We sell service robots from a catalogue to schools, clinics and station operators. They need a disinfection patrol robot: a wheeled machine that follows a route by itself at night, leaves a drifting mist between about 1 and 1.6 m above the floor, and throws a fog of disinfectant at seats and counters. A guard must be able to watch through it from afar, and anyone beside it must be able to stop it.

It works indoors and on covered forecourts, on wet floors, and is wiped down daily with a watery disinfectant. It shares doors, lifts and ramps with people. One caretaker fills, drains and charges it.

The maker is a sheet-metal and assembly shop with two fitters for this product. Tooling for the whole robot may cost about €8,000.

| Need | Target or limit |
|---|---|
| Volume | 100 a year |
| Liquid carried | 41 kg |
| Supply and running time | 48 V, 2 h at 800 W |
| Speed | 1 m/s |
| Ramp, full tank | 1:6, up and down; held without power |
| Door sill | 20 mm at full speed |
| Doorway | 900 mm clear |
| Lift car | 1,400 mm deep |
| Turning round | in a 1.6 m corridor |
| Height | at most 1.7 m, to pass under low shutters |
| Dry mass | at most 135 kg, for a van's tail lift |
| Thrown fog | reaches 6 m; at least 0.2 l/min; aimed by hand from level to 40° up |
| Emergency stop | to ISO 13850; takes the drive off the wheels |
| Wet use | no harm from splashes or spilt disinfectant |
| Cost to make | about €9,000 |

**Design reasoning**

**What the ramp asks of the wheels**

1. **Load case.** At the limits the robot weighs 135 + 41 = 176 kg. A 1:6 ramp pulls it back with 176 × 9.81 × 0.1644 = 284 N.

2. **Six driven wheels.** I buy 170 mm hub-motor wheels whole, rated 5 N m, each with a 6 N m spring-applied brake. Four would push with 4 × 5 / 0.085 = 235 N, which is too little. Six push with 353 N, and their brakes hold 424 N without power. At 675°/s they run at 1 m/s.

3. **All six steer.** With fixed wheels the robot would have to skid round. At 176 kg the four end wheels carry about 1,150 N; at a friction of 0.8 and 425 mm from the middle they resist with 391 N m. The motors give 353 N × 0.35 m = 124 N m rated and 371 N m at peak, so it would stall. Steered wheels turn 53° at the corners and the robot spins on the spot. They turn 90° each way, so it also moves sideways. Parked, they stand turned in and out by turns, so that it can't be pushed away.

4. **Steering torque.** A front wheel carries about 370 N: 13 mm × 23 N/mm of spring force and some 7 kg of its own. It stands 30 mm beside its steering axis; with the contact patch counted in, turning it at standstill takes about 0.8 × 370 N × 0.036 m = 11 N m. The bought 40:1 actuator gives 15 N m rated and 25 N m peak.

**Crossing a sill without leaning the steering**

5. **Parallel arms.** A wheel moves 28 mm up and 12 mm down. One 94 mm swing arm would lean the steering axis by 17° at full bump. Two equal arms, 160 mm apart, keep it upright. They turn on 10 mm 42CrMo4 pins in plastic bushes.

6. **Steering column.** I estimate 1.2 kN at the axle when a wheel meets the sill at 1 m/s, still to be tested. The lower bearing's load centre is 123 mm above the axle, so the C45 shaft bends with 148 N m. Its section, 25 mm with a 14 mm bore, sees 107 MPa. Two taper roller bearings, back to back, share one bore in a 60 mm aluminium block. The blow also turns the steering with 1.2 kN × 0.03 m = 36 N m, above the actuator's 25 N m peak, so a stronger actuator or less offset is needed.

7. **Springs by axle.** The tank lies forward, so the springs are 23, 14 and 8.4 N/mm from front to rear. Compressed 13 mm at rest, they carry 2 × 13 × 45.4 = 1,180 N.

**Where 41 litres can go**

8. **Narrow hull, high tank.** Between the suspension arms there is room for a hull 220 mm wide. It would hold only 217 × 1,010 × 134 mm = 29 l, so it takes the battery instead, which keeps 14 kg low. The tank stands on the top plate between cabinet and rear housing. The upper level switch trips at 41 l.

9. **Battery.** 48 V × 40 Ah = 1,920 Wh, or 2.4 h at 800 W. It slides out at the rear.

**Two kinds of fog, both left behind**

10. **Mist tower.** An ultrasonic mist maker sits in a PVC basin on the right flank, between two steering columns. A fan drives the mist up three pipes whose mouths lie 1,112, 1,380 and 1,466 mm above the floor. On the centre line the tower would lengthen the robot by at least 120 mm and leave 26 mm in the lift car.

11. **Fogger.** A metering pump (30 to 250 ml/min) feeds a jet in a 9 mm air nozzle. The air takes 9 l/s × 0.15 bar = 135 W from a 350 W blower. Nozzle and pipes point rearward, away from the cameras in front. A hand knob clamps the tilt from 0 to 45°.

**Keeping liquid off 48 volts**

12. **A wet side.** On the deck, pump, manifold and hoses lie right of a folded splash wall, and the electronics lie left of it. Higher up, the fogger's hose crosses over the electronics, without a joint there. The deck drains on the wet side. The filler is on the tank's left flank, where a spill falls clear of the body.

13. **Stop circuit.** The mushroom button on the cabinet roof opens both channels of a safety relay. That releases the wheel motors, drops their brakes and cuts the contactor. The computer stays on. From behind, that button lies 1.08 m in from the bumper's edge, out of reach, so a second one sits in the back of the rear housing, 800 mm above the floor and 627 − 478 = 149 mm in from the edge. Its contacts lie in series with the first one's, so either button opens both channels. A yellow 3 mm plate under each spreads the blow on it; it is bedded in sealant, so that nothing creeps under it to the hole.

14. **Leads and hoses.** Steering flexes a wheel's lead in the 185 mm between a clip on the leg and one on the upright; suspension travel flexes the next 215 mm, up to the hull. Hoses outside the fogger have a 13 mm bore. Loops in the fogger's hose and lead let the rear lid be lifted.

**Covers without moulds**

15. **Folded sheet.** A moulded shell would use up the tooling money. The covers are 1.2 to 2 mm 5052 aluminium, cut, folded and powder-coated in the maker's own trade. Only shapes that must be hollow, the tank and the fogger's barrel, get rotational moulds.

**Making**

- Hull, brackets and gussets: laser-cut steel, bent where needed, welded, then coated. Each bracket's pivot holes are reamed in line.
- Arms: slices of one aluminium profile, twelve to a robot.
- Steering blocks and legs: milled 6061. Shafts and pins: turned.
- Tank and barrel: rotomoulded HDPE.
- Tower: sawn PVC duct and pipe, with routed floor, collar and lid.
- Grille, nozzle, cowl, air duct and scanner guard: printed nylon, as 100 a year don't pay for moulds.
- Bought: wheels, actuators, bearings, spring units, battery, drivers, pump, blower, sensors and lights.

**Assembly and service**

1. Weld and coat the frame; slide in the battery; fit deck and posts.
2. Hang arms, uprights and spring units.
3. Fit electronics, pump and splash wall, then both skirts.
4. Fit cabinet frame, mist basin, battery door and bumpers.
5. Fit top plate, lights, tank and rear housing, then mist chamber, lid and fogger.
6. Close with camera panel, hood, front cover and the two hatches.

The hatches open on relay and fuses. The strainer unscrews from under the deck. The battery door comes off by four screws with its bumper on; the battery's own four screws are reached from below.

**Check**

The model that follows still lacks the two changes asked for under the trade-offs and the one under 6; each of them holds up its release.

| Target | Verdict |
|---|---|
| 41 kg of liquid | 41.1 l at the upper switch with a 4 mm wall, so only just; to be measured on moulded tanks |
| 2 h at 800 W | Met: 2.4 h with a new battery, 2 h when faded to 83% |
| 1 m/s | Met forward; backward and sideways are limited to 0.3 m/s |
| 1:6 up, and held | Met: 353 and 424 N against 284 N |
| 1:6 down | Missed with a full tank under motor braking, see below |
| 20 mm sill | Travel met, 28 mm; steering missed, see 6; other strength to be tested |
| 900 mm doorway | Met: 794 mm over the hub caps when the arms are level, about 836 mm with wheels turned |
| 1,400 mm lift car | Met: 1,254 mm over the bumpers |
| 1.6 m corridor | Met: sweeps about 1.41 m |
| 1.7 m height | Met: 1,500 mm |
| 135 kg dry | Met on estimate: budget 102 kg, while a tally of parts comes nearer 119 kg; to be weighed |
| Mist at 1 to 1.6 m | Mouths at 1,112 to 1,466 mm; spread to be tested |
| Fog reaching 6 m | To be tested; about 7 m expected |
| 0.2 l/min; 40° up | Met: 0.25 l/min; 45° |
| Emergency stop, wet use | Stop within reach from behind too, see 13; the circuit's performance level to be worked out, the rest to be tested |
| Sharing ways with people | Not shown: only the computer acts on the scanner, and the bumpers have no contacts; a risk assessment must settle before release whether a safety scanner or contact bumper is needed |
| Night route, guard's view | Scanner, depth camera and lights; dome camera over 4G; both to be tested |
| 100 a year | Not shown: two fitters' hours a robot to be worked out |
| €9,000 | Not costed; folded covers, six like modules and bought wheels serve it; parts list to be priced before release |
| €8,000 of tooling | Not costed; folded and printed parts keep the moulds to two, besides a die for the arms; all three to be quoted |

Trade-offs I accept, the first three only with what is asked for there:

- The drivers brake with at most 3 N m a wheel, to keep the lightly loaded rear wheels down. That is 212 N, enough for about 1:8 at 176 kg. On a full 1:6 descent the spring brakes must stop the robot, and whether the rear wheels then lift is to be tested. It must therefore go down ramps rear first, fog off, so that braking presses those wheels down, and the drivers must then allow 5 N m a wheel: 353 N against 284 N. That takes a second laser scanner, at the rear, and a test with a full tank straight after fogging, as mist can settle on that scanner. Its place and its lead are still to be worked out: a guard like the front one would strike the deck, which overhangs the battery door, by 404 − 402 = 2 mm, and the computer's three USB ports are taken.
- The steering has no brake, so without power only the reducer's drag holds the angle. In a stop on the move each braked wheel turns its leg with 6 / 0.085 × 0.03 = 2.1 N m; the drag must be shown to exceed that, or the actuator needs a brake.
- The suspension isn't built for a full kerb at speed; the depth camera has to see it. If it misses one the robot could topple, so range sensors aimed at the floor on all four sides must also stop it short of any such step; how far ahead they must look is to be worked out from its braking, and whether they can tell a kerb from the start of a 1:6 ramp is to be tested.
- The mist basin has no overflow. A float switch shuts its feed if the float valve sticks.

design.py (build123d, millimetres) builds the pieces and their assembly, and ends with product, the parts list, where each made piece names the folder of its shop programs. Its other words: bodies: what moves as one, the first standing still; joins: how the copies of a body hold; joints: a tree, each at 0 in the pose drawn; stops: copies that meet at the end of a range; loops: pins that close a linkage; couples: gears, screws, belts and cables; rolls: how it runs on the floor; springs: their two ends; order: each copy with the way it comes from, and how far; show: about six seconds of the product at work; along: threaded on before the wire is fixed; carries: the load of its use; yearly: how many are made in a year; spec: the ratings, loads, sizes and flows of such a product; drives: what moves each axis; tools: tool points with their payload; harnesses: wires and cables with their ends, holds and runs, cut to length. Part 1 of 6:

FILE: design.py
"""Six-wheeled disinfection robot: six steered, sprung hub-motor modules under a tank, a mist tower and a fogger."""
import math
from functools import cache

from build123d import *


# The front is -y. One-off panels of frame and body are drawn in the robot's frame, all other pieces about their own origin.
X, Y, Z = Vector(1, 0, 0), Vector(0, 1, 0), Vector(0, 0, 1)
SIDES = (-1, 1)
CUT = Mode.SUBTRACT

# ---- Threads and stock
PITCH = {3: 0.5, 4: 0.7, 5: 0.8, 6: 1.0, 8: 1.25}
CLEAR = {3: 3.4, 4: 4.5, 5: 5.5, 6: 6.6, 8: 9.0}  # ISO 273 medium
CLINCH_HOLE = {4: 5.4, 5: 6.4, 6: 8.7}  # self-clinching nuts
PORT_D, PORT_PITCH = 16, 1.5  # M16x1.5 ports for the hose fittings
PILOT_D, PILOT_CLEAR = 2.8, 4  # for 3.5 mm screws in printed nylon
RIVET_NUT_HOLE, RIVET_NUT_HEAD = 7, 1  # blind rivet nuts M5
GASKET_T = 1.5  # foam, squeezed to the height of the rivet nuts' heads
GLAND_D, GLAND_L = 12, 18  # cable glands M12x1.5
SEAL_WASHER_T, SEAL_WASHER_GIVE = 3, 1  # they take up the scatter of a rotomoulded wall
THIN, SKIN, PLATE = 1.2, 1.5, 3  # inner walls; covers; load-bearing sheet
SEAM = 0.4  # gap where two folded edges meet

# ---- Wheels and steering
AXLE_PITCH = 425
AXLES = (-AXLE_PITCH, 0, AXLE_PITCH)
TOE = (50, -50, 45)  # parked: front, middle, rear
KINGPIN_X, SCRUB = 320, 30  # steering axis from the centre line; tyre centre outboard of it
STEER_RANGE, STEER_RATIO = 90, 40
WHEEL_R, TYRE_W, RIM_R, CAP_R, CAP_OUT = 85, 56, 64, 54, 45
TREAD_BLOCKS = 36
STATOR_SLOTS, MAGNETS, STATOR_R, STACK = 27, 30, 51.5, 26
BRAKE_D, BRAKE_Z, BRAKE_GAP = 90, (18, 33), 0.2
AXLE_D, AXLE_THREAD_PITCH, AXLE_FLATS, AXLE_SHOULDER_D, AXLE_END = 16, 1.5, 13, 20, -74  # hub motor axle: M16x1.5 with two flats
AXLE_BORE, AXLE_BUSH_H, AXLE_NUT_H = 9, 2.5, 8  # the nut takes 40 N m
LEAD_SLOT = 8  # the wheel's lead enters the axle seat from below, with its plug and the nut on it
LEG_W, LEG_BACK, LEG_FACE, LEG_NOSE, LEG_WAIST = 50, -40, -4, 26, -28
LEG_FOOT, LEG_ARCH, LEG_TOP, LEG_STOP_H = 70, 175, 187, 7
LEG_STOP_X = -28  # this step meets the stop pins at 95 degrees
LEG_POCKET, LEG_POCKET_Z, LEG_POCKET_DEPTH = (36, 42), 139, 19  # behind the wheel
TORQUE_PLATE_T, TORQUE_PLATE_W, TORQUE_PLATE_Z = 5, 40, (73, 118)
P_CLIP_REACH, P_CLIP_RISE, P_CLIP_TAB, P_CLIP_W, P_CLIP_STAND = 11.5, 5.3, 1.6, 12, 20  # it holds the wheel's lead on the leg
TORQUE_HOLES = [(s * P_CLIP_REACH, 109) for s in SIDES]
FLANGE_D, FLANGE_T, SPIGOT_D, SPIGOT_L = 54, 8, 20, 4
SHAFT_BORE, SHAFT_BORE_L = 14, 55
FLANGE_HOLES = [(x * 15, y * 15) for x in SIDES for y in SIDES]
BLOCK, BLOCK_Z, BLOCK_EDGE = 60, 196, 2
BEARING_ID, BEARING_OD, BEARING_W, CUP_W, CUP_RACE = 25, 47, 15, 11.5, (22, 18.7)  # taper roller bearing 32005, ISO 355
BEARING_Z = (9, 50)  # outer faces of the back-to-back pair: load centres 35 apart, static rating reached at 7 kN on the axle
CUP_SEAT, SHIM_T = 46.97, 1  # P7 right through; the shim is picked for an end play under 0.05
BORE_GROOVE_D, BORE_GROOVE_W, BORE_CIRCLIP_T = 49.5, 1.85, 1.75  # DIN 472 47 x 1.75, one behind each cup
BORE_GROOVE_Z = (BEARING_Z[0] + BEARING_W + BORE_CIRCLIP_T - BORE_GROOVE_W, BEARING_Z[1] - BEARING_W - BORE_CIRCLIP_T)
SHAFT_GROOVE_D, SHAFT_GROOVE_W = 23.9, 1.3  # DIN 471 25 x 1.2
SEAL_ID, SEAL_W, SHOULDER_D = 32, 7, 30  # DIN 3760 32 x 47 x 7
SHAFT_SEAT = BLOCK_Z - LEG_TOP + BEARING_Z[0]  # heights on the shaft, from its flange face
SHAFT_GROOVE = BLOCK_Z - LEG_TOP + BEARING_Z[1] + SHIM_T
SHAFT_NECK, SHAFT_END, DRIVE_D = 63.5, 86, 18
KEY_W, KEY_L, KEY_DEPTH, KEY_Z = 6, 20, 3.5, 74  # DIN 6885 A 6 x 6 x 20: 79 MPa on its flank at 25 N m
REDUCER_H, REDUCER_PILOT = 50, 47  # reducer, motor and driver are one bought actuator
STAGES, SUN_D, PLANET_D, RING_D = ((21, 34.5), (37.5, 45.5)), 9, 19, 48  # output and input stage, 6.3:1 each
MOTOR_W, MOTOR_H, MOTOR_PILOT = 57, 48, 38.1  # NEMA 23
MOTOR_CAP_Z, MOTOR_COVER, MOTOR_OUTLET_Z = 33, 6, 18  # the driver lies under the cap, its terminals under the side cover
ROTOR_D, ROTOR_Z, ROTOR_SHAFT_D, SERVO_BOARD_D = 34, (9, 23), 5, 50
MOTOR_HOLES = [(x * 47.14 / 2, y * 47.14 / 2) for x in SIDES for y in SIDES]  # NEMA 23
STOP_PINS = [(x, y) for x, y in MOTOR_HOLES if x > 0]
STOP_PIN_D, STOP_PIN_SEAT, STOP_PIN_DEPTH = 5, 4.97, 9
BLOCK_SIDE_HOLES = [(x * 22, z) for x in SIDES for z in (18, 36)]

# ---- Suspension: parallel arms keep the steering axis upright
ARM_L, ARM_SLOPE, ARM_W, ARM_BOSS, ARM_WEB = 94, 11, 57.4, 20, 6
PIVOT_X, PIVOT_Z = 128, (150, 310)
OUTER_X = PIVOT_X + ARM_L * math.cos(math.radians(ARM_SLOPE))
ARM_DROP = ARM_L * math.sin(math.radians(ARM_SLOPE))
OUTER_Z = tuple(z - ARM_DROP for z in PIVOT_Z)
DROOP, BUMP = 12, 28  # wheel travel
ARM_RANGE = [math.degrees(math.asin((travel - ARM_DROP) / ARM_L)) + ARM_SLOPE for travel in (-DROOP, BUMP)]
PIN_D, BUSH_OD, EYE_D, EYE_W, PIN_PLAY = 10, 12, 8, 16, 0.05
CHEEK_T, GUSSET_T = 5, 3
WEB_T, WEB_Z, WEB_WINDOW = 12, (146, 216), 25  # ties the cheeks over the lower pivot; with the braced bracket a module bears 2 kN fore and aft at the axle
WEB_HOLES = [(OUTER_X, WEB_Z[0] + 10), (OUTER_X, WEB_Z[1] - 10)]
BRACKET_BRACE_X, BRACKET_BRACE_Z = PIVOT_X + 11, (164, 230)  # closes the arm bracket to a box where it hangs below the hull
TIE_BAR, CLIP_REACH, HUB_LEAD_D = (250, 250), 12, 6.6  # spacer between the cheeks that carries the wheel cable
CHEEK_HOLES = [*[(KINGPIN_X + x, BLOCK_Z + z) for x, z in BLOCK_SIDE_HOLES], TIE_BAR, *WEB_HOLES]
SPRING_Y, SPRING_L, SPRING_LEAN = 68, 150, 7
SPRING_TOP = (OUTER_X - SPRING_L * math.sin(math.radians(SPRING_LEAN)), OUTER_Z[0] + SPRING_L * math.cos(math.radians(SPRING_LEAN)))
SPRING_STROKE = [SPRING_L - math.dist(SPRING_TOP, (PIVOT_X + ARM_L * math.cos(math.radians(a - ARM_SLOPE)), PIVOT_Z[0] + ARM_L * math.sin(math.radians(a - ARM_SLOPE)))) for a in ARM_RANGE]
COIL_D, COIL_TURNS, COIL_SEATS = 27, 9, (16, 106)
COILS = {"Front": (4.5, 23), "Middle": (4, 14), "Rear": (3.5, 8.4)}  # wire and N/mm by axle: with a full tank the robot stands level
UPRIGHT_GRIP = BLOCK + 2 * CHEEK_T
BRACKET_GRIP = BLOCK + SEAM + 2 * PLATE
GUSSET_GRIP = EYE_W + 1 + 2 * GUSSET_T
PIN_FLOAT, PIN_HEAD_T, PIN_TIP = 0.6, 3, 3
E_CLIP = {PIN_D: (8, 16, 1), EYE_D: (6, 12, 0.7)}  # DIN 6799: groove, outside, thickness

# ---- Frame
HULL_X, HULL_Y, HULL_Z, HULL_TOP, HULL_LID_T = 110, 508, 215, 352, THIN
HULL_END = HULL_Y - PLATE  # nose plate and battery door lie on the hull's ends
DOOR_TAB_W = 20
DOOR_SCREWS = [(s * (HULL_X - SKIN - DOOR_TAB_W / 2), z) for s in SIDES for z in (235, 330)]  # below and above the bumper
BEAM_Y, BEAM_W, BEAM_H = 270, 25, 50
RAIL_X, RAIL_W, RAIL_H, RAIL_Y, TUBE_WALL = 243.5, 20, 30, (-440, 500), 1.5
RAIL_ACCESS_D = 12  # the heads of the posts' screws pass the rail's underside
BUMPER_D, BUMPER_Y, BUMPER_Z = 42, 606, 280
BUMPER_MID, BUMPER_R, BUMPER_SWEEP, BUMPER_WING = 320, 300, 11, 150
REAR_BUMPER_L = 640  # it covers skirt and drain cock
STAY_X, STAY_H, STAY_T, STAY_HOLES = 100, 34, 5, (54, 76)
APRON_X, APRON_Z = 98, (190, 262)
APRON_HOLES = [(-81, 207), (81, 207), (-34, 210), (0, 199), (0, 250)]
GUARD_X, GUARD_FRONT, GUARD_Z = 41, -586, (282, 297, 333, 357, 381, 404)
GUARD_HOLES = [(s * 32, 289) for s in SIDES]
SCANNER_Y, SCANNER_W, SCANNER_LEAD_Z = -549, 56, 312
SCANNER_HOLES = [(s * 21, SCANNER_Y + s * 21) for s in SIDES]
BATTERY, BATTERY_Y = (170, 520, 112), 150
BATTERY_HOLES = [(x * 65, BATTERY_Y + y * 200) for x in SIDES for y in SIDES]
BATTERY_PORTS, BATTERY_PORT_Z = {"power": 0, "charge": -42, "data": -62}, 32
HANDLE_X, HANDLE_REACH = 55, 36
GUIDE_Z, GUIDE_PLAY = 294, 0.4  # level with the handle, so that the battery can't seat back to front

# ---- Skirt and decks
DECK_Z, DECK_T = HULL_TOP + BEAM_H, 2.5
FLOOR = DECK_Z + DECK_T
SKIRT_X, SKIRT_FRONT, SKIRT_REAR, SKIRT_TOP, SKIRT_SPLIT = 255, -490, 530, 570, -29
SKIRT_R = (50, 22)  # front and rear corners
FOAM_T, FOAM_SQUEEZED = 3, 2  # seals of the top plate and the hatches
SKIRT_RIM = SKIRT_TOP - PLATE - FOAM_SQUEEZED
EAVES, RIM_SEAL_OUT, RIM_SEAL_W = 4, 2, 6  # the top plate laps over the skirts
POST, POST_W, POST_L = 20, 15, SKIRT_TOP - PLATE - FLOOR
POST_Y, POST_SIDE_Z = (-360, -78, 20, 400), (445, 535)
SIDE_POSTS = [(s * RAIL_X, y) for s in SIDES for y in POST_Y]
FRONT_POSTS = [(s * 135, SKIRT_FRONT + SKIN + POST / 2) for s in SIDES]
TANK_POST = (0, -240)  # the top plate rests on it
HATCHES = {"service": (sum(POST_Y[:2]) / 2, 232), "fuse": (sum(POST_Y[2:]) / 2, 330)}  # middle and width of the windows to relay and I/O board, and to fuses and contactor
HATCH_Z, HATCH_H, HATCH_LAP, HATCH_SCREW_OUT, HATCH_SPACER_D = 484, 116, 17, 10, 8
COCK_AT, FEED_AT = (485, 452), (450, 422)  # y and z of the drain cock and the tower's feed in the skirt
MANIFOLD, MANIFOLD_X, MANIFOLD_CORNER = (70, 85, 80), SKIN + 0.5 - SKIRT_X, (FEED_AT[0] - 30, FLOOR)
GALLERY_X, GALLERY_Z, GALLERY_D = 40, 468, 8  # leads the strained liquid to feed valve and pump
STRAINER_THREAD, STRAINER_TUBE, STRAINER_L, STRAINER_ROOM, STRAINER_FLANGE = 24, 16, 59, 52.5, 30  # it unscrews from under the deck
MANIFOLD_FEET, FITTING_CLEAR = [(30, 430), (61, 464)], 29  # the fittings' lock nuts pass the skirt and seat on the manifold
PORT_DEPTH, PORT_THREAD_L, VALVE_CAVITY, VALVE_NOSE_D, VALVE_NOSE_L = 20, 15, 27, 12, 38

# ---- Cabinet
CABINET_X, CABINET_FRONT, CABINET_SEAM = 180, -565, -483
CABINET_Z, BROW_Z, CABINET_TOP, BROW_Y = 595, 1028, 1082, -498
HOOD_T = 2  # it takes the blow on the stop button
HOOD_X = CABINET_X - SKIN + HOOD_T
HOOD_BACK = [(-257, CABINET_TOP), (-213, 992), (-248, 957), (-248, 883)]
GUTTER_X, GUTTER_DROP, ROOF_SEAL = CABINET_X - 4, 2.5, (10, 4)  # a lip of the hood with a foam strip lies under the roof's seam
SILL_LAP, COVER_LIFT = 4, 2  # the cover's sill laps over the camera panel; the cover is set down on the roof's foam
COVER_SCREWS = [(-524, 977), (-524, 908)]
COVER_SMALL_SCREWS = [(-552, z) for z in (718, 834, 950)]
HOOD_SCREWS = [(-451, 977), (-451, 908)]
BACK_FACE, BACK_TOP = SKIRT_FRONT - PLATE, 990
RIB_X, RIB_DEPTH, RIB_Z = 149.5, 44, (441, 735)  # two ribs carry the cabinet down to its screws: 15 MPa under 100 N at the hood
STRIP_L, STRIP_H, STRIP_Z = 302, 14, 948
BADGE = (112, 12, 90)
BADGE_Z = 581
PANEL_X, PANEL_FRONT, PANEL_Z = 162, -542, 432
PANEL_SCREWS = [(s * 120, -515) for s in SIDES]
CAMERA_W, CAMERA_H, CAMERA_Z = 184, 28, 465
CAMERA_HOLES = [(s * 45, CAMERA_Z) for s in SIDES]  # two M3
RANGER_X, RANGER_Z, RANGER_W, RANGER_H = 115, 540, 17, 39
RANGER_HOLES = [(25, s * 16) for s in SIDES]
REAR_RANGER_X = 80
BEACON_AT, BEACON_D, BEACON_BASE, BEACON_H = (104, -430), 100, 58, 176
DOME_AT, DOME_D, DOME_BASE, DOME_R = (-116, -335), 120, 49, 39
STOP_AT, STOP_HOLE = (-142, -450), 22.3  # IEC 60947 22 mm hole
STOP_PLATE_W = 56
REAR_STOP_AT = (180, 800)  # x and z in the back of the rear housing, near its corner, where the sheet is stiff
STOP_TIES = [(178, y) for y in (-60, 160, 340)]  # tongues in the top plate's opening carry the rear button's lead
ROOF_BOLT_R = 36
AERIAL_AT = (-420, 1035)  # on the hood's left flank
LIGHT_Y, LIGHT_Z, LIGHT, LIGHT_LENS = -522, 668, (96, 62, 84), (72, 55)
LIGHT_FOOT, LIGHT_ARM_W, LIGHT_ARM_T, LIGHT_ARM_HOLES = 598, 24, 6, (POST_Y[0], -400)
COMPUTER, COMPUTER_AT = (160, 48, 110), (60, 800)
COMPUTER_PORTS = [(-62, 1), (-30, 1), (-20, -1), (40, -1), (40, 1)]  # supply and CAN, three USB, aerial; on top or below

# ---- Tank, rear housing, fogger
BODY_X = 225
TANK_Y, TANK_TOP, TANK_R, TANK_EDGE, TANK_WALL = (-478, -142), 880, (80, 30), 14, 4
PAD_T = 3
TANK_FLOOR = SKIRT_TOP + PAD_T
FILLER_AT, FILLER_D, FILLER_HOLE = (-290, 800), 58, 50  # on the left flank, where a funnel has room and a spill falls clear of the body
FILLER_REACH, FILLER_H, FILLER_BEND = 64, 140, 34  # the mouth stands above the tank's vent
BASKET_RIM, BASKET_L = (51, 2), 80  # lift-out strainer in the mouth
BREATHER_AT = (120, -180)  # a hose leads the air from here back to the filler's mouth
TANK_PORT, TANK_PORT_D = (-142, -230), 12  # to the manifold
TANK_FEET, TANK_FOOT_D, TANK_FOOT_H = [(s * 65, -400) for s in SIDES], 60, 10  # they key it to the top plate
TANK_SLIDE = 40  # it slides in under the cabinet's cheeks
TANK_LITRES = 41  # up to the upper level switch
LEVEL_AT, LEVEL_D = (-178, -250), 12  # beside the outlet, over the drained side of the splash wall
BOSS_H, BOSS_WALL = 8, 3  # spin-weld bosses
FULL_AT = (-188, -215)
STRAP_Z, STRAP_W, STRAP_END = 854, 20, -112
HOUSING_Y, HOUSING_TOP, HOUSING_LIP = (TANK_Y[1], 446), 888, 24
HOUSING_MID, HOUSING_L = sum(HOUSING_Y) / 2, HOUSING_Y[1] - HOUSING_Y[0]
HOUSING_FEET = [(BODY_X - 15, y) for y in (-240, 0, 240)]
OPENING, KERB = (2 * (BODY_X - HOUSING_LIP - 12), HOUSING_L - 30), 10  # service opening in the top plate, and the foam kerb round it
BASE_T, BASE_Z, BASE_SCREW_Z, BASE_SCREW_Y = 2, (866, 950), 877, (-150, 150)
LEDGE, LEDGE_Y = (40, 16), 240  # four of them seat the lid on the housing
COWL_AT, COWL_D, COWL_H, COWL_BOLT_R = (-146, 368), 150, 30, 52
VENT_D, VENT_FILTER = 84, (90, 10)
TILT_Y, TILT_Z, TILT_RANGE = 330, 1160, 45
TILT_PIN_D, TILT_PIN_L, TILT_STOP_R, TILT_STOP_AT = 6, 60, 25, -90 - TILT_RANGE / 2  # a pin through the cradle runs in slots of the stands
NECK_L, NECK_CLEAR = 5, 12.5  # square neck of a DIN 603 M8 bolt
STAND_X, STAND_FOOT, STAND_KNEE = 26, (56, 84), 46
STAND_HOLES = [(72, s * 58) for s in SIDES]
STAND_BARS = [(0, 75), (0, 150)]
HEAD_Y, HEAD_Z, HEAD_R, HEAD_L, HEAD_WALL = 250, 1305, 98, 305, 4
HEAD_FLAT, HEAD_KNEE, MOUTH_R, MOUTH_HOLE, BLOWER_D = 92, 170, 50, 50, 130
ELBOW_AT, ELBOW_H, ELBOW_RISE, LEAD_AT, LEAD_X = 96, 39, 5, 22, 22
GRILLE_DEPTH, GRILLE_LEAN, GRILLE_WALL = 62, 14, 3
GRILLE_RIB_PITCH, GRILLE_RIB_W, GRILLE_RIB_H = 42, 4, 2
NOZZLE_BOLT_R, BLOWER_BOLT_R = 35, 78
NOZZLE_MOUTH, JET_TIP = 9, 25
CRADLE_HOLES = [(x * 22, y * 45) for x in SIDES for y in SIDES]
BOW_REACH, BOW_DROP, BOW_R, BOW_X, BOW_T, BOW_SLOT = 78, 10, 48, 11, 5, 9  # the cradle's two slotted ribs under the intake

# ---- Mist tower
TOWER_W, TOWER_L, TOWER_R, TOWER_WALL = 120, 220, 16, 3
TOWER_AT = (-SKIRT_X - TOWER_W / 2, (POST_Y[0] + POST_Y[1]) / 2)
TOWER_Z = (258, 497, 503, 829, 837)  # foot, collar, collar, lid, top
TOWER_SPIGOT, TOWER_FLOOR, CEMENT_GAP, SLIP_GAP = 8, 8, 0.15, 0.4
ANGLE_W, ANGLE_H = 57, 90
ANGLE_HOLES = [(27, -30), (27, 30), (47, -9), (47, 9)]  # from the skirt, from the angle's middle
FLOAT_AT, MIST_LEAD_Z = (-20, 398), 474
FAN_AT, FAN_W, FAN_T, FAN_HOLE_PITCH = (50, 720), 80, 25, 71.5
FAN_HOLES = [(u * FAN_HOLE_PITCH / 2, v * FAN_HOLE_PITCH / 2) for u in SIDES for v in SIDES]
DUCT_W, DUCT_DEPTH, DUCT_WALL, DUCT_MOUTH_Z = 84, 45, 2, 445  # leads the fan's air down onto the fog
INSERT_D, INSERT_L = 5, 8  # heat-set inserts M4
CORD_D, CORD_SQUEEZED, CORD_GROOVE_W = 3, 2.15, 4  # sponge cord between collar and chamber
LEAD_IN, LEAD_IN_ANGLE = 1.2, 30  # in the chamber's mouth
BRACE_Z, BRACE_Y = 780, TOWER_AT[1] + TOWER_L / 2 + 16  # ties the chamber to the housing
BRACE_TAB_W = 96  # its tab stands behind the pipes, as high as the housing
MIST_MAKER, MIST_MAKER_AT, MIST_MAKER_SEAT = (88, 150), (0, -20), 3
HIGH_LEVEL_AT = (75, 421)  # a float switch on the inner wall, above the slosh, shuts the feed if the float valve sticks
BASIN_COCK_AT = (25, 82)
FAN_SOCKET_AT = (34, 595)
PIPE_D, PIPE_WALL, ELBOW_D, ELBOW_REACH, ELBOW_SOCKET = 60, 2, 65, 72, 32  # DN50 PVC
PIPES = [((3, -70), 1466), ((19, 0), 1380), ((3, 70), 1112)]  # place on the lid, height of the mouth
PIPE_SEAT = 12

# ---- Inside the skirt
DRIVER = (150, 97, 31)
DRIVERS = [(-315, 0), (-110, 180), (315, 180)]  # y and turn
BOARD_T, STANDOFF_H = 1.6, 10
POWER_BOARD, POWER_BOARD_AT = (180, 130), (0, 155)
POWER_BOARD_HOLES = [(x * 84, y * 59) for x in SIDES for y in (-1, 0, 1)] + [(-8, 26), (-32, 59), (30, 42), (22, -53.5)]
POWER_SOCKETS = {"J1": (-8, 55), "J2": (14, 55), "J17": (42, 55), "J18": (64, 55), "J3": (-65.98, 37), "J4": (-65.98, 23), "J5": (65.98, 9),
                 "J12": (-66, 51), "J13": (-60, 9), "J14": (70, 32), "J15": (-46, 9), "J16": (0, -53),
                 **{f"J{6 + m}": (SIDES[m % 2] * 67.96, -40 + 14 * (m // 2)) for m in range(6)}}
IO_BOARD, IO_DECK_AT, IO_CABINET_AT = (110, 80), [(160, -345), (172, -45)], (-100, 790)
IO_BOARD_HOLES = [(x * 50, y * 35) for x in SIDES for y in SIDES]
IO_SOCKETS = {"J1": (-34, 31), "J2": (-34, 17), **{f"J{3 + k}": (-37 + 14 * k, -32) for k in range(4)}, "J7": (22, -32), "J8": (37, -32), "J9": (-8, 31), "J10": (6, 31), "J11": (30, 31)}
PUMP_AT, CONVERTER_AT, CONTACTOR_AT, FUSE_AT = (-178, -40), (190, 110), (175, 300), (175, 375)
RELAY, RELAY_AT = (22.5, 99, 114), (165, -195)
UNIT_HOLES = [(s * 70, y) for y, _ in DRIVERS for s in SIDES] + [(x + s * half, y) for (x, y), half in ((PUMP_AT, 32), (CONVERTER_AT, 38), (CONTACTOR_AT, 38), (FUSE_AT, 40), (RELAY_AT, 24)) for s in SIDES]
ISOLATOR_AT, CHARGE_AT, START_AT = (190, 500), (-50, 470), (-8, 520)
SPLASH_X, SPLASH_Y, SPLASH_H = -112, (-290, 520), 120
SPLASH_FEET = [(SPLASH_X - 11, y) for y in (-245, -10, 235, 490)]
SPLASH_WAYS = [(y, FLOOR + 75) for y in (-90, 130, -262)]  # pump lead; leads of mist maker and feed valve; level switch lead
DECK_DRAINS = [(-205, -235), (-150, -140), (-195, 170), (-150, 335), (-170, 510)]
MODULE_WAYS = [(s * 45, y) for y in AXLES for s in SIDES]
HULL_WAYS = [(0, -462), (0, 478), (-50, 478)]  # scanner lead, battery leads, charging and data leads
LIGHT_WAYS = [(s * 172, -440) for s in SIDES]
HOSE_WAY, LEAD_WAY = (0, -105), (0, 20)  # through the fogger's base
HOSE_D, HOSE_BORE, BARB_L = 20, 13, 28
TAIL_KNEE, TAIL_WAY, TAIL_NECK = Z * 12, Z.rotate(Axis.Y, 45), 14
ELBOW_TAIL_ROOT, TAIL_HEX = Vector(13, 0, 17), 7
NECK_BARB_WAY = Y.rotate(Axis.Z, 30)  # of the filler neck's barb for the breather hose
NECK_BARB_FOOT = Vector(FILLER_REACH, 0, TANK_TOP + BOSS_H + ELBOW_TAIL_ROOT.Z - FILLER_AT[1])
NECK_BARB_REACH = FILLER_D / 2 + 5
GROMMET_HOLE = 30
MODULE_WAY_HOLE, MODULE_WAY_BORE = 40, 32  # a wheel's Mini-Fit 2x6 plug, 28 across its corners, passes beside the steering cable
HULL_TIE_Y, HULL_TAB = 11, (30, 64)  # tabs of the hull's lid over the arm brackets: their ties are reached from outside
HULL_TIES = [(s * (HULL_X + 16), y + k * HULL_TIE_Y) for y in AXLES for s in SIDES for k in SIDES]
DECK_TIES = {**{f"steer {k + 1}": [(s * 86, y) for y in (-320, -215, -110, -5)] for k, s in enumerate(SIDES)}, **{f"steer {k + 5}": [(s * 86, 320)] for k, s in enumerate(SIDES)},
             "feed 1": [(-100, y) for y in (60, -65, -190)], "feed 2": [(0, 10)], "battery": [(104, 360), (104, 295)], "12 V": [(124, y) for y in (-140, -225)],
             "coil": [(138, y) for y in (70, 190)], "rear": [(122, y) for y in (440, 330, 220, 130, 50)], "link": [(106, -30), (106, -165)],
             "drain": [(-145, 60), (-147, 175), (-155, 295)], "suction": [(-194, 225), (-184, 130)], "mist": [(-224, -110), (-224, 45)], "valve": [(-224, 310), (-224, 200)]}
DECK_TIES_ACROSS = {"light": [(-85, -385), (15, -385)], "pump": [(-30, -171), (30, -171)], "rear across": [(-5, 512), (55, 512)], "level": [(-20, -250), (45, -250)]}
BACK_TIES = {"bus": (-60, 620), "bus end": (-163, 785), "scanner": (40, 620), "camera": (100, 620), "ranger 1": (-100, 670), "ranger 2": (-30, 670),
             "beacon": (-65, 930), "stop foot": (-5, 620), "stop middle": (-40, 800), "stop": (-135, 930), "dome": (30, 960), "aerial": (100, 940)}


# ======== Features
def facing(point, way):
    """The place at point whose z axis runs along way."""
    return Plane(origin=point, z_dir=way).location


def block(x0, x1, y0, y1, z0, z1, mode=Mode.ADD):
    with Locations(((x0 + x1) / 2, (y0 + y1) / 2, (z0 + z1) / 2)):
        Box(abs(x1 - x0), abs(y1 - y0), abs(z1 - z0), mode=mode)


def bosses(d, points, way, length, mode=Mode.ADD):
    with Locations(*[facing(p, way) for p in points]):
        Cylinder(d / 2, length, align=(Align.CENTER, Align.CENTER, Align.MIN), mode=mode)


def holes(d, points, way, depth):
    bosses(d, points, way, depth, CUT)


def blind_threads(d, points, way, depth):
    """Tapped to depth, and drilled three pitches further."""
    holes(d, points, way, depth)
    holes(round(d - PITCH[d], 1), points, way, depth + 3 * PITCH[d])


def pointed_holes(d, points, way, depth):
    """They end in the drill's point."""
    holes(d, points, way, depth)
    with Locations(*[facing(Vector(p) + way * depth, way) for p in points]):
        Cone(d / 2, 0, 0.3 * d, align=(Align.CENTER, Align.CENTER, Align.MIN), mode=CUT)


def disc(d, z0, z1, mode=Mode.ADD):
    bosses(d, [(0, 0, z0)], Z, z1 - z0, mode)


def level(points, z):
    return [(x, y, z) for x, y in points]


def wall(points, y):
    return [(x, y, z) for x, z in points]


def flank(points, x):
    return [(x, y, z) for y, z in points]


def circle_of(radius, count, start=90):
    return [(radius * math.cos(a), radius * math.sin(a)) for a in (math.radians(start + 360 * k / count) for k in range(count))]


def outline(corners, plane=Plane.XY):
    """A sketch through corners (u, v) or (u, v, radius)."""
    turn = sum(a[0] * b[1] - b[0] * a[1] for a, b in zip(corners, [*corners[1:], corners[0]]))
    with BuildSketch(plane) as sketch:
        Polygon(*[c[:2] for c in (corners if turn > 0 else corners[::-1])], align=None)
        for u, v, radius in (c for c in corners if len(c) == 3):
            fillet(sketch.vertices().sort_by_distance((u, v, 0))[0], radius)
    return sketch.sketch


def folded(path, t, plane=Plane.XY):
    """The section of a sheet that lies left of path. Bends have an inner radius of t, unless a corner gives its outer radius."""
    ways = [(Vector(*b[:2]) - Vector(*a[:2])).normalized() for a, b in zip(path, path[1:])]
    near, far = [], []
    for corner, before, after in zip(path, [ways[0], *ways], [*ways, ways[-1]]):
        across = Vector(*corner[:2]) + Z.cross(before + after) * (t / (1 + before.dot(after)))
        outer = corner[2] if len(corner) == 3 else 2 * t
        turn = before.cross(after).Z
        radii = ((), ()) if abs(turn) < 1e-9 else ((outer,), (outer - t,)) if turn > 0 else ((outer - t,), (outer,))
        near.append((*corner[:2], *radii[0]))
        far.append((across.X, across.Y, *radii[1]))
    return outline(near + far[::-1], plane)


def rounded(width, height, radius, plane=Plane.XY, at=(0, 0)):
    with BuildSketch(plane) as sketch:
        with Locations(at):
            RectangleRounded(width, height, radius)
    return sketch.sketch


def hexagon(across, z):
    with BuildSketch(Plane.XY.offset(z)) as sketch:
        RegularPolygon(across / 2, 6, major_radius=False)
    return sketch.sketch


def front(y):
    """Sketch plane in x and z at y; it extrudes toward the front."""
    return Plane.XZ.offset(-y)


def turned(profile, mode=Mode.ADD):
    revolve(outline(profile, Plane.XZ), Axis.Z, mode=mode)


def tie_slots(points, plane, turn=0):
    """Two slots with a bridge between them for a cable tie."""
    with BuildSketch(plane) as sketch:
        with Locations(*[Location(p, turn) for p in points]):
            with GridLocations(9, 0, 2, 1):
                SlotOverall(8, 3.5, rotation=90)
    return sketch.sketch


# ======== Standard parts
@cache
def make_cap_screw(d, length):
    head, key = {3: (5.5, 2.5), 4: (7, 3), 5: (8.5, 4), 6: (10, 5), 8: (13, 6)}[d]  # ISO 4762
    with BuildPart() as screw:
        turned([(0, -length), (d / 2, -length), (d / 2, 0), (head / 2, 0), (head / 2, 0.9 * d), (head / 2 - 0.1 * d, d), (0, d)])
        extrude(hexagon(key, d), -0.55 * d, mode=CUT)
    return screw.part


@cache
def make_button_screw(d, length):
    head, key = {3: (5.7, 2), 4: (7.6, 2.5), 5: (9.5, 3), 6: (10.5, 4), 8: (14, 5)}[d]  # ISO 7380
    with BuildPart() as screw:
        turned([(0, -length), (d / 2, -length), (d / 2, 0), (head / 2, 0), (0.45 * head, 0.22 * d), (0.62 * key, 0.55 * d), (0, 0.55 * d)])
        extrude(hexagon(key, 0.55 * d), -0.35 * d, mode=CUT)
    return screw.part


@cache
def make_tapping_screw():
    with BuildPart() as screw:
        turned([(0, -13), (0.35, -13), (1.75, -10.2), (1.75, 0), (3.3, 0), (3.3, 1.7), (2.25, 2.9), (0, 2.9)])
        block(-1.7, 1.7, -0.4, 0.4, 1.4, 3, CUT)
        block(-0.4, 0.4, -1.7, 1.7, 1.4, 3, CUT)
    return screw.part


def make_lock_nut(d):
    across, height, collar = {4: (7, 3.2, 5), 8: (13, 6.8, 9.2)}[d]  # ISO 10511
    with BuildPart() as nut:
        extrude(hexagon(across, 0), height)
        disc(0.9 * across, height, collar)
        disc(d, 0, collar, CUT)
    return nut.part


@cache
def make_clinch_nut(d):
    outside, height = {4: (7.9, 2), 5: (8.7, 2), 6: (11, 4)}[d]
    with BuildPart() as nut:
        turned([(d / 2, -0.9), (CLINCH_HOLE[d] / 2, -0.9), (CLINCH_HOLE[d] / 2, 0), (outside / 2, 0), (outside / 2, height), (d / 2, height)])
    return nut.part


def make_rivet_nut():
    with BuildPart() as nut:
        r = RIVET_NUT_HOLE / 2
        turned([(2.5, -14.5), (r - 0.4, -14.5), (r, -14), (r, 0), (5, 0), (5, RIVET_NUT_HEAD), (2.8, RIVET_NUT_HEAD), (2.8, -9), (2.5, -9)])
    return nut.part


def make_insert():
    with BuildPart() as insert:
        disc(INSERT_D, -INSERT_L, 0)
        disc(4, -INSERT_L, 0, CUT)
    return insert.part


def make_ring(bore, outside, height):
    with BuildPart() as ring:
        disc(outside, 0, height)
        disc(bore, 0, height, CUT)
    return ring.part


def make_open_ring(bore, outside, height, gap):
    """Circlips and E-clips."""
    with BuildPart() as ring:
        disc(outside, 0, height)
        disc(bore, 0, height, CUT)
        block(0, outside, -gap / 2, gap / 2, 0, height, CUT)
    return ring.part


@cache
def make_dowel(d, length):
    with BuildPart() as pin:
        disc(d, 0, length)
        chamfer(pin.edges().filter_by(GeomType.CIRCLE), 0.4)
    return pin.part


def make_key():
    with BuildPart() as key:
        with BuildSketch(Plane.YZ):
            SlotOverall(KEY_L, KEY_W, rotation=90)
        extrude(amount=KEY_W)
    return key.part


def make_bush():
    with BuildPart() as bush:
        turned([(PIN_D / 2, -9), (BUSH_OD / 2, -9), (BUSH_OD / 2, 0), (9, 0), (9, 1), (PIN_D / 2, 1)])
    return bush.part


def make_spacer_bar(length):
    with BuildPart() as bar:
        extrude(hexagon(10, -length / 2), length)
        for s in SIDES:
            holes(6, [(0, 0, s * length / 2)], -s * Z, 15)
    return bar.part


def make_standoff():
    with BuildPart() as standoff:
        extrude(hexagon(5.5, 0), STANDOFF_H)
        disc(3, -6, 0)
        disc(3, STANDOFF_H - 7, STANDOFF_H, CUT)
    return standoff.part


def make_grommet(hole, bore, panel):
    """Its groove grips a panel from z = -panel to 0."""
    with BuildPart() as grommet:
        r, lip, barb = hole / 2, hole / 2 + 2.5, 0.55 * hole
        turned([(bore / 2, -panel - 2), (r, -panel - 2), (barb, -panel), (r, -panel), (r, 0), (lip, 0), (lip, 2), (bore / 2, 2)])
    return grommet.part


def make_round_plug():
    with BuildPart() as plug:
        r = BUMPER_D / 2 - TUBE_WALL
        ribs = [corner for z in (-14, -9.5, -5) for corner in ((r - 0.5, z), (r + 0.5, z + 2), (r + 0.5, z + 3.5), (r - 0.5, z + 3.5))]
        turned([(0, 1), (r - 3, 1), (r - 3, -14), *ribs, (r - 0.5, 0), (BUMPER_D / 2, 0), (BUMPER_D / 2, 5, 3), (0, 5)])
    return plug.part


def make_rail_plug():
    with BuildPart() as plug:
        extrude(rounded(RAIL_W, RAIL_H, 3), 3)
        extrude(rounded(RAIL_W - 2 * TUBE_WALL, RAIL_H - 2 * TUBE_WALL, 1.5), -12)
    return plug.part


# ======== Hub wheel, bought whole: z runs outboard from the middle of the tyre, x points at the floor
def make_tyre():
    half = TYRE_W / 2
    with BuildPart() as tyre:
        turned([(RIM_R, -half), (WHEEL_R, -half, 18), (WHEEL_R, -6), (WHEEL_R - 2, -5.5), (WHEEL_R - 2, -4), (WHEEL_R, -3.5),
                (WHEEL_R, 3.5), (WHEEL_R - 2, 4), (WHEEL_R - 2, 5.5), (WHEEL_R, 6), (WHEEL_R, half, 18), (RIM_R, half)])
        for s in SIDES:
            sipe = extrude(outline([(WHEEL_R + 1, s * 8), (WHEEL_R - 1.5, s * 8), (WHEEL_R - 11, s * half), (WHEEL_R + 1, s * half)], Plane.XZ), 1.5, both=True, mode=Mode.PRIVATE)
            with PolarLocations(0, TREAD_BLOCKS, start_angle=5 + 2.5 * s):
                add(sipe, mode=CUT)
    return tyre.part


def make_hub_shell():
    with BuildPart() as shell:
        turned([(58, -22), (RIM_R, -22), (RIM_R, 28), (CAP_R + 2, 31), (CAP_R, CAP_OUT - 2, 7), (0, CAP_OUT), (0, CAP_OUT - 4), (12, CAP_OUT - 4), (12, 30), (14, 30), (14, 22),
                (18, 22), (18, CAP_OUT - 5), (CAP_R - 6, CAP_OUT - 6), (CAP_R - 2, 27), (58, 24)])
    return shell.part


def make_hub_cover():
    with BuildPart() as cover:
        turned([(11, -29), (22, -29), (25, -26), (RIM_R - 0.2, -26), (RIM_R - 0.2, -22), (22, -22), (22, -18), (18.5, -18), (18.5, -27), (11, -27)])
        bosses(6, level(circle_of(RIM_R - 4, 6), -26), -Z, 2)  # heads of its six screws
    return cover.part


def make_hub_magnets():
    with BuildPart() as ring:
        with BuildSketch():
            Circle(58)
            Circle(STATOR_R + 3.5, mode=CUT)
            with PolarLocations(STATOR_R + 2.5, MAGNETS):
                Rectangle(4, 9.6)
        extrude(amount=STACK / 2, both=True)
    return ring.part


def make_hub_stator():
    bore, seat, collar, shoulder = AXLE_BORE / 2, (AXLE_D - 0.03) / 2, AXLE_SHOULDER_D / 2, LEG_FACE - SCRUB
    with BuildPart() as stator:
        with BuildSketch():
            Circle(36)
            Circle(30, mode=CUT)
            with PolarLocations(42.5, STATOR_SLOTS):
                Rectangle(15, 4.4)
            with PolarLocations(STATOR_R - 1.3, STATOR_SLOTS):
                Rectangle(2.2, 9)
        extrude(amount=STACK / 2, both=True)
        disc(61, -1.5, 1.5)
        holes(12, level(circle_of(20, 5), -2), Z, 4)
        turned([(bore, AXLE_END), (seat, AXLE_END), (seat, shoulder), (collar, shoulder), (collar, 21), (7.5, 22), (6, 22), (6, 31), (0, 31), (0, -4), (bore, -4)])
        holes(8, [(0, 0, -9)], -X, 11)  # the leads leave the hollow axle here
        for s in SIDES:
            block(-AXLE_D, AXLE_D, s * AXLE_FLATS / 2, s * AXLE_D, AXLE_END, LEG_WAIST - SCRUB + 1, CUT)
    return stator.part


def make_hub_lead_bush():
    """Keeps the lead off the edge of the axle's bore."""
    with BuildPart() as bush:
        turned([(HUB_LEAD_D / 2, 10), (AXLE_BORE / 2, 10), (AXLE_BORE / 2, 0), (6, 0), (6, -AXLE_BUSH_H, 1), (HUB_LEAD_D / 2, -AXLE_BUSH_H, 1.5)])
    return bush.part


def make_hub_winding():
    with BuildPart() as winding:
        with PolarLocations(42.75, STATOR_SLOTS):
            Box(11, 8, STACK + 8)
            Box(11, 4.4, STACK, mode=CUT)
        turned([(39, -STACK / 2 - 5), (46, -STACK / 2 - 5), (46, -STACK / 2 - 3), (39, -STACK / 2 - 3)])
    return winding.part


def make_hub_hall_board():
    with BuildPart() as board:
        revolve(outline([(37, -STACK / 2 - 6.5), (50, -STACK / 2 - 6.5), (50, -STACK / 2 - 5), (37, -STACK / 2 - 5)], Plane.XZ), Axis.Z, 110)
    return board.part


def make_hub_brake():
    """Magnet, springs and armature on the axle, drawn released; the disc turns with the shell."""
    low, high = BRAKE_Z
    with BuildPart() as brake:
        turned([(10, low), (BRAKE_D / 2, low), (BRAKE_D / 2, high), (27, high), (27, low + 3), (10, low + 3)])
    return brake.part


# ======== Steering module
def leg_outline():
    return outline([(LEG_WAIST, LEG_FOOT, 2), (LEG_FACE, LEG_FOOT, 2), (LEG_FACE, LEG_ARCH, 14), (LEG_NOSE, LEG_ARCH, 3), (LEG_NOSE, LEG_TOP + LEG_STOP_H), (LEG_BACK, LEG_TOP + LEG_STOP_H, 2),
                    (LEG_BACK, LEG_ARCH + 4, 12), (LEG_WAIST, LEG_ARCH - 18, 20)], Plane.XZ)


def leg_pocket():
    return rounded(*LEG_POCKET, 11, Plane.YZ.offset(LEG_FACE), (0, LEG_POCKET_Z))


def make_leg():
    """About the steering axis, heights from the floor."""
    with BuildPart() as leg:
        extrude(leg_outline(), LEG_W / 2, both=True)
        block(LEG_STOP_X, LEG_NOSE, -LEG_W, LEG_W, LEG_TOP, LEG_TOP + LEG_STOP_H, CUT)
        holes(SPIGOT_D, [(0, 0, LEG_TOP)], -Z, SPIGOT_L + 1)
        extrude(leg_pocket(), -LEG_POCKET_DEPTH, mode=CUT)
        holes(5, level([p for p in FLANGE_HOLES if p[0] > 0], LEG_TOP), -Z, LEG_TOP - LEG_ARCH)
        blind_threads(5, level([p for p in FLANGE_HOLES if p[0] < 0], LEG_TOP), -Z, 14)
        holes(AXLE_D, [(LEG_WAIST, 0, WHEEL_R)], X, LEG_FACE - LEG_WAIST)
        block(LEG_WAIST, LEG_FACE, -LEAD_SLOT / 2, LEAD_SLOT / 2, LEG_FOOT, WHEEL_R, CUT)
        blind_threads(5, flank(TORQUE_HOLES, LEG_WAIST), X, 12)
    return leg.part


def make_torque_plate():
    """It lies on the leg's back, y up from the floor; its fork takes the axle's flats."""
    low, high = TORQUE_PLATE_Z
    with BuildPart() as plate:
        extrude(rounded(TORQUE_PLATE_W, high - low, 8, at=(0, (low + high) / 2)), TORQUE_PLATE_T)
        extrude(rounded(AXLE_FLATS + 0.1, 2 * (WHEEL_R - low) + AXLE_D + 1, 3, at=(0, low)), TORQUE_PLATE_T, mode=CUT)
        holes(CLEAR[5], level(TORQUE_HOLES, 0), Z, TORQUE_PLATE_T)
    return plate.part


def make_axle_nut():
    with BuildPart() as nut:
        extrude(hexagon(24, 0), AXLE_NUT_H)  # ISO 4035
        disc(AXLE_D, 0, AXLE_NUT_H, CUT)
    return nut.part


def make_p_clip():
    """About its screw, on its seat; the lead runs along y."""
    loop = [(-P_CLIP_REACH, -P_CLIP_W / 2, P_CLIP_RISE)]
    with BuildPart() as clip:
        block(-P_CLIP_REACH, 6, -P_CLIP_W / 2, P_CLIP_W / 2, 0, P_CLIP_TAB)
        bosses(2 * P_CLIP_RISE, loop, Y, P_CLIP_W)
        holes(2 * P_CLIP_RISE - P_CLIP_TAB, loop, Y, P_CLIP_W)
        disc(5.3, 0, P_CLIP_TAB, CUT)
    return clip.part


def make_p_clip_liner():
    loop = [(-P_CLIP_REACH, -P_CLIP_W / 2 - 1, P_CLIP_RISE)]
    with BuildPart() as liner:
        bosses(2 * P_CLIP_RISE - P_CLIP_TAB, loop, Y, P_CLIP_W + 2)
        holes(6, loop, Y, P_CLIP_W + 2)
    return liner.part


def turned_shaft():
    with BuildPart() as shaft:
        spigot, seat, drive = (SPIGOT_D - 0.03) / 2, (BEARING_ID - 0.01) / 2, (DRIVE_D - 0.02) / 2  # the seat is g6, so that the cones slide up to the shim
        turned([(0, -SPIGOT_L), (spigot - 0.5, -SPIGOT_L), (spigot, 0.5 - SPIGOT_L), (spigot, 0), (FLANGE_D / 2, 0), (FLANGE_D / 2, FLANGE_T), (SEAL_ID / 2, FLANGE_T),
                (SEAL_ID / 2, SHAFT_SEAT - 2), (SHOULDER_D / 2, SHAFT_SEAT), (seat, SHAFT_SEAT), (seat, SHAFT_GROOVE), (SHAFT_GROOVE_D / 2, SHAFT_GROOVE),
                (SHAFT_GROOVE_D / 2, SHAFT_GROOVE + SHAFT_GROOVE_W), (seat, SHAFT_GROOVE + SHAFT_GROOVE_W), (seat, SHAFT_NECK - 0.8), (seat - 0.8, SHAFT_NECK),
                (drive, SHAFT_NECK), (drive, SHAFT_END - 0.8), (drive - 0.8, SHAFT_END), (0, SHAFT_END)])
    return shaft.part


def make_steering_shaft():
    with BuildPart() as shaft:
        add(turned_shaft())
        with BuildSketch(Plane.YZ.offset(DRIVE_D / 2 - KEY_DEPTH)):
            with Locations((0, KEY_Z)):
                SlotOverall(KEY_L, KEY_W, rotation=90)
        extrude(amount=KEY_W, mode=CUT)
        holes(CLEAR[5], level(FLANGE_HOLES, 0), Z, FLANGE_T)
        holes(9.5, level(FLANGE_HOLES, FLANGE_T), -Z, 5)
        pointed_holes(SHAFT_BORE, [(0, 0, -SPIGOT_L)], Z, SHAFT_BORE_L)
    return shaft.part


def make_steering_block():
    bore = CUP_SEAT / 2
    with BuildPart() as housing:
        block(-BLOCK / 2, BLOCK / 2, -BLOCK / 2, BLOCK / 2, 0, BLOCK)
        chamfer(housing.edges().filter_by(Axis.Z), BLOCK_EDGE)
        turned([(0, 0), (bore + 0.6, 0), (bore, 0.6), (bore, BLOCK - 0.6), (bore + 0.6, BLOCK), (0, BLOCK)], CUT)
        holes(BORE_GROOVE_D, [(0, 0, z) for z in BORE_GROOVE_Z], Z, BORE_GROOVE_W)
        blind_threads(5, level(MOTOR_HOLES, BLOCK), -Z, 12)
        holes(STOP_PIN_SEAT, level(STOP_PINS, 0), Z, STOP_PIN_DEPTH)
        holes(STOP_PIN_D - 0.2, level(STOP_PINS, 0), Z, STOP_PIN_DEPTH + 1)
        for s in SIDES:
            blind_threads(6, wall(BLOCK_SIDE_HOLES, s * BLOCK / 2), -s * Y, 11)
    return housing.part


def make_bearing_cup():
    """z runs from the cone's back face to the cup's."""
    mouth = BEARING_W - CUP_W
    with BuildPart() as cup:
        turned([(CUP_RACE[0], mouth), (BEARING_OD / 2, mouth), (BEARING_OD / 2, BEARING_W), (CUP_RACE[1], BEARING_W)])
    return cup.part


def make_bearing_cone():
    """With its rollers and their cage"""
    wide, narrow = (r - 0.02 for r in CUP_RACE)
    with BuildPart() as cone:
        turned([(BEARING_ID / 2, 0), (18, 0), (18, BEARING_W - CUP_W), (wide, BEARING_W - CUP_W), (narrow, BEARING_W), (BEARING_ID / 2, BEARING_W)])
    return cone.part


def make_shaft_seal():
    with BuildPart() as seal:
        r0, r1 = SEAL_ID / 2, BEARING_OD / 2
        turned([(r0 + 1, 0), (r1, 0), (r1, SEAL_W), (r1 - 1.5, SEAL_W), (r1 - 1.5, 1.5), (r0 + 2.5, 1.5), (r0 + 2, SEAL_W - 1), (r0, SEAL_W - 1), (r0, SEAL_W - 2.5)])
    return seal.part


def make_reducer_case():
    with BuildPart() as case:
        block(-BLOCK / 2, BLOCK / 2, -BLOCK / 2, BLOCK / 2, 0, REDUCER_H)
        chamfer(case.edges().filter_by(Axis.Z), BLOCK_EDGE)
        disc(REDUCER_PILOT - 0.06, -3, 0)
        bosses(16, [(BLOCK / 2, 0, 31)], X, 12)  # grease cap
        turned([(0, -3), (14.05, -3), (14.05, 8), (RING_D / 2, 8), (RING_D / 2, REDUCER_H - 4), (MOTOR_PILOT / 2, REDUCER_H - 4), (MOTOR_PILOT / 2, REDUCER_H), (0, REDUCER_H)], CUT)
        holes(CLEAR[5], level(MOTOR_HOLES, 0), Z, REDUCER_H)
    return case.part


def make_reducer_carrier():
    floor = LEG_TOP + SHAFT_END + 0.5 - BLOCK_Z - BLOCK
    with BuildPart() as carrier:
        turned([(DRIVE_D / 2, -5), (16, -5), (16, -3.1), (14, -3.1), (14, 8.1), (22.5, 8.1), (22.5, STAGES[0][0]), (0, STAGES[0][0]), (0, floor), (DRIVE_D / 2, floor)])
        block(0, DRIVE_D / 2 + 2.8, -KEY_W / 2, KEY_W / 2, -5, floor, CUT)
        for low, high in STAGES:  # gears without their teeth, and both stages in one piece
            bosses(PLANET_D, level(circle_of((SUN_D + RING_D) / 4, 3), low), Z, high - low)
        disc(SUN_D, STAGES[0][0] + 1, STAGES[0][1])
        disc(45, STAGES[0][1], STAGES[1][0])
    return carrier.part


def make_reducer_sun():
    low, high = STAGES[1]
    with BuildPart() as sun:
        disc(SUN_D, low + 0.5, high)
        disc(ROTOR_SHAFT_D, low, high, CUT)
    return sun.part

def make_steering_motor():
    shaft, gap, ledge = ROTOR_SHAFT_D / 2 + 0.03, ROTOR_D / 2 + 0.3, SERVO_BOARD_D / 2
    low, high = ROTOR_Z[0] - 0.1, ROTOR_Z[1] + 0.1
    with BuildPart() as motor:
        extrude(rounded(MOTOR_W, MOTOR_W, 3), MOTOR_H)
        chamfer(motor.edges().group_by(Axis.Z)[-1], 1.5)
        with BuildSketch(Plane.XY.offset(MOTOR_CAP_Z)):  # seam of the cap
            Rectangle(MOTOR_W + 2, MOTOR_W + 2)
            Rectangle(MOTOR_W - 1, MOTOR_W - 1, mode=CUT)
        extrude(amount=SEAM, both=True, mode=CUT)
        for x, y in MOTOR_HOLES:
            extrude(rounded(20, 20, 5, Plane.XY.offset(5), (1.21 * x, 1.21 * y)), MOTOR_H, mode=CUT)
        disc(MOTOR_PILOT - 0.04, -1.6, 0)
        turned([(0, -1.6), (shaft, -1.6), (shaft, low), (gap, low), (gap, high), (shaft, high), (shaft, MOTOR_CAP_Z - 2), (ledge - 2, MOTOR_CAP_Z - 2),
                (ledge - 2, MOTOR_CAP_Z), (ledge, MOTOR_CAP_Z), (ledge, MOTOR_H - 3), (0, MOTOR_H - 3)], CUT)
        holes(5.2, level(MOTOR_HOLES, 0), Z, 5)
        extrude(rounded(36, 36, 3, Plane.YZ.offset(-MOTOR_W / 2), (0, 26)), -MOTOR_COVER)
        bosses(11, [(-MOTOR_W / 2 - MOTOR_COVER, HULL_TIE_Y, MOTOR_OUTLET_Z)], -X, 4)  # cable outlet
    return motor.part


def make_steering_rotor():
    with BuildPart() as rotor:
        disc(ROTOR_SHAFT_D, STAGES[1][0] + 0.5 - REDUCER_H, MOTOR_CAP_Z - 1)
        disc(ROTOR_D, *ROTOR_Z)
    return rotor.part


def make_steering_driver():
    with BuildPart() as board:
        disc(SERVO_BOARD_D, 0, BOARD_T)
        bosses(8, level(circle_of(17, 3), BOARD_T), Z, 9)  # capacitors
        block(-8, 8, -8, 8, BOARD_T, BOARD_T + 2)
    return board.part


# ======== Suspension
def make_cheek():
    """Side plate of the upright, lying flat: x from the robot's centre line, y up from the floor."""
    with BuildPart() as cheek:
        tip = KINGPIN_X + BLOCK / 2 + 1
        extrude(outline([(OUTER_X - 13, OUTER_Z[0] - 13, 12), (OUTER_X + 12, OUTER_Z[0] - 13, 12), (OUTER_X + 22, BLOCK_Z + 7, 12), (tip, BLOCK_Z + 7, 4), (tip, BLOCK_Z + 50, 4),
                         (KINGPIN_X - 26, BLOCK_Z + 50, 10), (KINGPIN_X - 36, OUTER_Z[1] - 6, 14), (OUTER_X - 13, OUTER_Z[1] + 18, 12)]), CHEEK_T)
        holes(PIN_D, [(OUTER_X, z, 0) for z in OUTER_Z], Z, CHEEK_T)
        holes(CLEAR[6], level(CHEEK_HOLES, 0), Z, CHEEK_T)
    return cheek.part


def make_upright_web():
    with BuildPart() as web:
        block(OUTER_X - WEB_T / 2, OUTER_X + WEB_T / 2, -BLOCK / 2, BLOCK / 2, *WEB_Z)
        holes(WEB_WINDOW, [(OUTER_X - WEB_T / 2, 0, sum(WEB_Z) / 2)], X, WEB_T)
        for s in SIDES:
            blind_threads(6, wall(WEB_HOLES, s * BLOCK / 2), -s * Y, 11)
    return web.part


def make_lead_clip():
    """It lies between the cheeks on the hexagon of their spacer, along z; the wheel's lead snaps in along y."""
    half = BLOCK / 2 - 0.3
    with BuildPart() as clip:
        disc(16, -half, half)
        extrude(rounded(CLIP_REACH + 6, 14, 2, at=(CLIP_REACH / 2 + 3, 0)), 6, both=True)
        extrude(hexagon(10.3, 0), half, both=True, mode=CUT)
        holes(HUB_LEAD_D, [(CLIP_REACH, -7, 0)], Y, 14)
        block(CLIP_REACH, 2 * CLIP_REACH, -7, 7, -2, 2, CUT)
    return clip.part


def arm_section(bore):
    with BuildSketch() as section:
        Rectangle(ARM_L, ARM_WEB, align=(Align.MIN, Align.CENTER))
        with Locations((0, 0), (ARM_L, 0)):
            Circle(ARM_BOSS / 2)
        fillet([v for v in section.vertices() if abs(abs(v.Y) - ARM_WEB / 2) < 0.01], 8)
        with Locations((0, 0), (ARM_L, 0)):
            Circle(bore / 2, mode=CUT)
    return section.sketch


def make_arm():
    with BuildPart() as arm:
        extrude(arm_section(BUSH_OD), ARM_W / 2, both=True)
    return arm.part


def pin_end(d, at):
    """Half section of a pin's end, from its E-clip groove to its tip."""
    groove, _, clip = E_CLIP[d]
    r, end = (d - PIN_PLAY) / 2, at + clip + 0.05
    return [(r, at), (groove / 2, at), (groove / 2, end), (r, end), (r, at + PIN_TIP), (r - 0.8, at + PIN_TIP + 0.8), (0, at + PIN_TIP + 0.8)]


def headed_pin(d, grip):
    with BuildPart() as pin:
        turned([(0, -PIN_HEAD_T), (d / 2 + 2, -PIN_HEAD_T), (d / 2 + 2, 0), ((d - PIN_PLAY) / 2, 0), *pin_end(d, grip + PIN_FLOAT)])
    return pin.part


def make_inner_pin():
    return headed_pin(PIN_D, BRACKET_GRIP)


def make_outer_pin():
    return headed_pin(PIN_D, UPRIGHT_GRIP)


def make_eye_pin():
    return headed_pin(EYE_D, GUSSET_GRIP)


def make_damper_pin():
    """The lower outer pivot; beyond its collar it carries the spring unit's eye."""
    collar = SPRING_Y - EYE_W / 2 - UPRIGHT_GRIP / 2 - PIN_FLOAT / 2
    with BuildPart() as pin:
        stub = [(r, -z) for r, z in pin_end(EYE_D, collar + EYE_W + PIN_FLOAT)][::-1]
        turned([*stub, ((EYE_D - PIN_PLAY) / 2, -collar), (PIN_D / 2 + 2, -collar), (PIN_D / 2 + 2, 0), ((PIN_D - PIN_PLAY) / 2, 0), *pin_end(PIN_D, UPRIGHT_GRIP + PIN_FLOAT)])
    return pin.part


def make_damper_rod():
    """z runs from the lower eye to the upper."""
    with BuildPart() as rod:
        turned([(0, 5), (5, 5), (5, COIL_SEATS[0] - 4), (17, COIL_SEATS[0] - 3), (17, COIL_SEATS[0]), (11, COIL_SEATS[0]), (10, COIL_SEATS[0] + 6), (4, COIL_SEATS[0] + 6), (4, 80), (7.9, 80), (7.9, 88), (0, 88)])
        bosses(16, [(0, -EYE_W / 2, 0)], Y, EYE_W)
        holes(EYE_D, [(0, -EYE_W / 2, 0)], Y, EYE_W)
    return rod.part


def make_damper_body():
    with BuildPart() as body:
        low, high = 80 + SPRING_STROKE[0], 88 + SPRING_STROKE[1]
        turned([(4.03, 56), (10, 56), (10, COIL_SEATS[1]), (17, COIL_SEATS[1]), (17, COIL_SEATS[1] + 4), (10, COIL_SEATS[1] + 4), (10, SPRING_L - 20), (5, SPRING_L - 17),
                (5, SPRING_L - 5), (0, SPRING_L - 5), (0, high), (7.93, high), (7.93, low), (4.03, low)])
        bosses(16, [(0, -EYE_W / 2, SPRING_L)], Y, EYE_W)
        holes(EYE_D, [(0, -EYE_W / 2, SPRING_L)], Y, EYE_W)
    return body.part


def make_coil_spring(wire):
    height = COIL_SEATS[1] - COIL_SEATS[0] - wire
    with BuildPart() as spring:
        with BuildLine():
            coil = Helix(height / COIL_TURNS, height, COIL_D / 2, center=(0, 0, COIL_SEATS[0] + wire / 2))
        with BuildSketch(Plane(coil @ 0, z_dir=coil % 0)):
            Circle(wire / 2)
        sweep(is_frenet=True)
    return spring.part


def make_arm_bracket():
    with BuildPart() as bracket:
        half, tip = BRACKET_GRIP / 2, PIVOT_X + 14
        extrude(folded([(tip, half), (HULL_X, half), (HULL_X, -half), (tip, -half)], PLATE, Plane.XY.offset(PIVOT_Z[0] - 14)), HULL_TOP - HULL_LID_T - PIVOT_Z[0] + 14)
        fillet(bracket.edges().filter_by(Axis.Y).group_by(Axis.X)[-1], 8)
        extrude(rounded(34, 100, 12, Plane.YZ.offset(HULL_X), (0, HULL_TOP - 64)), PLATE, mode=CUT)  # welded round to the hull
        holes(PIN_D, [(PIVOT_X, -half, z) for z in PIVOT_Z], Y, BRACKET_GRIP)
    return bracket.part
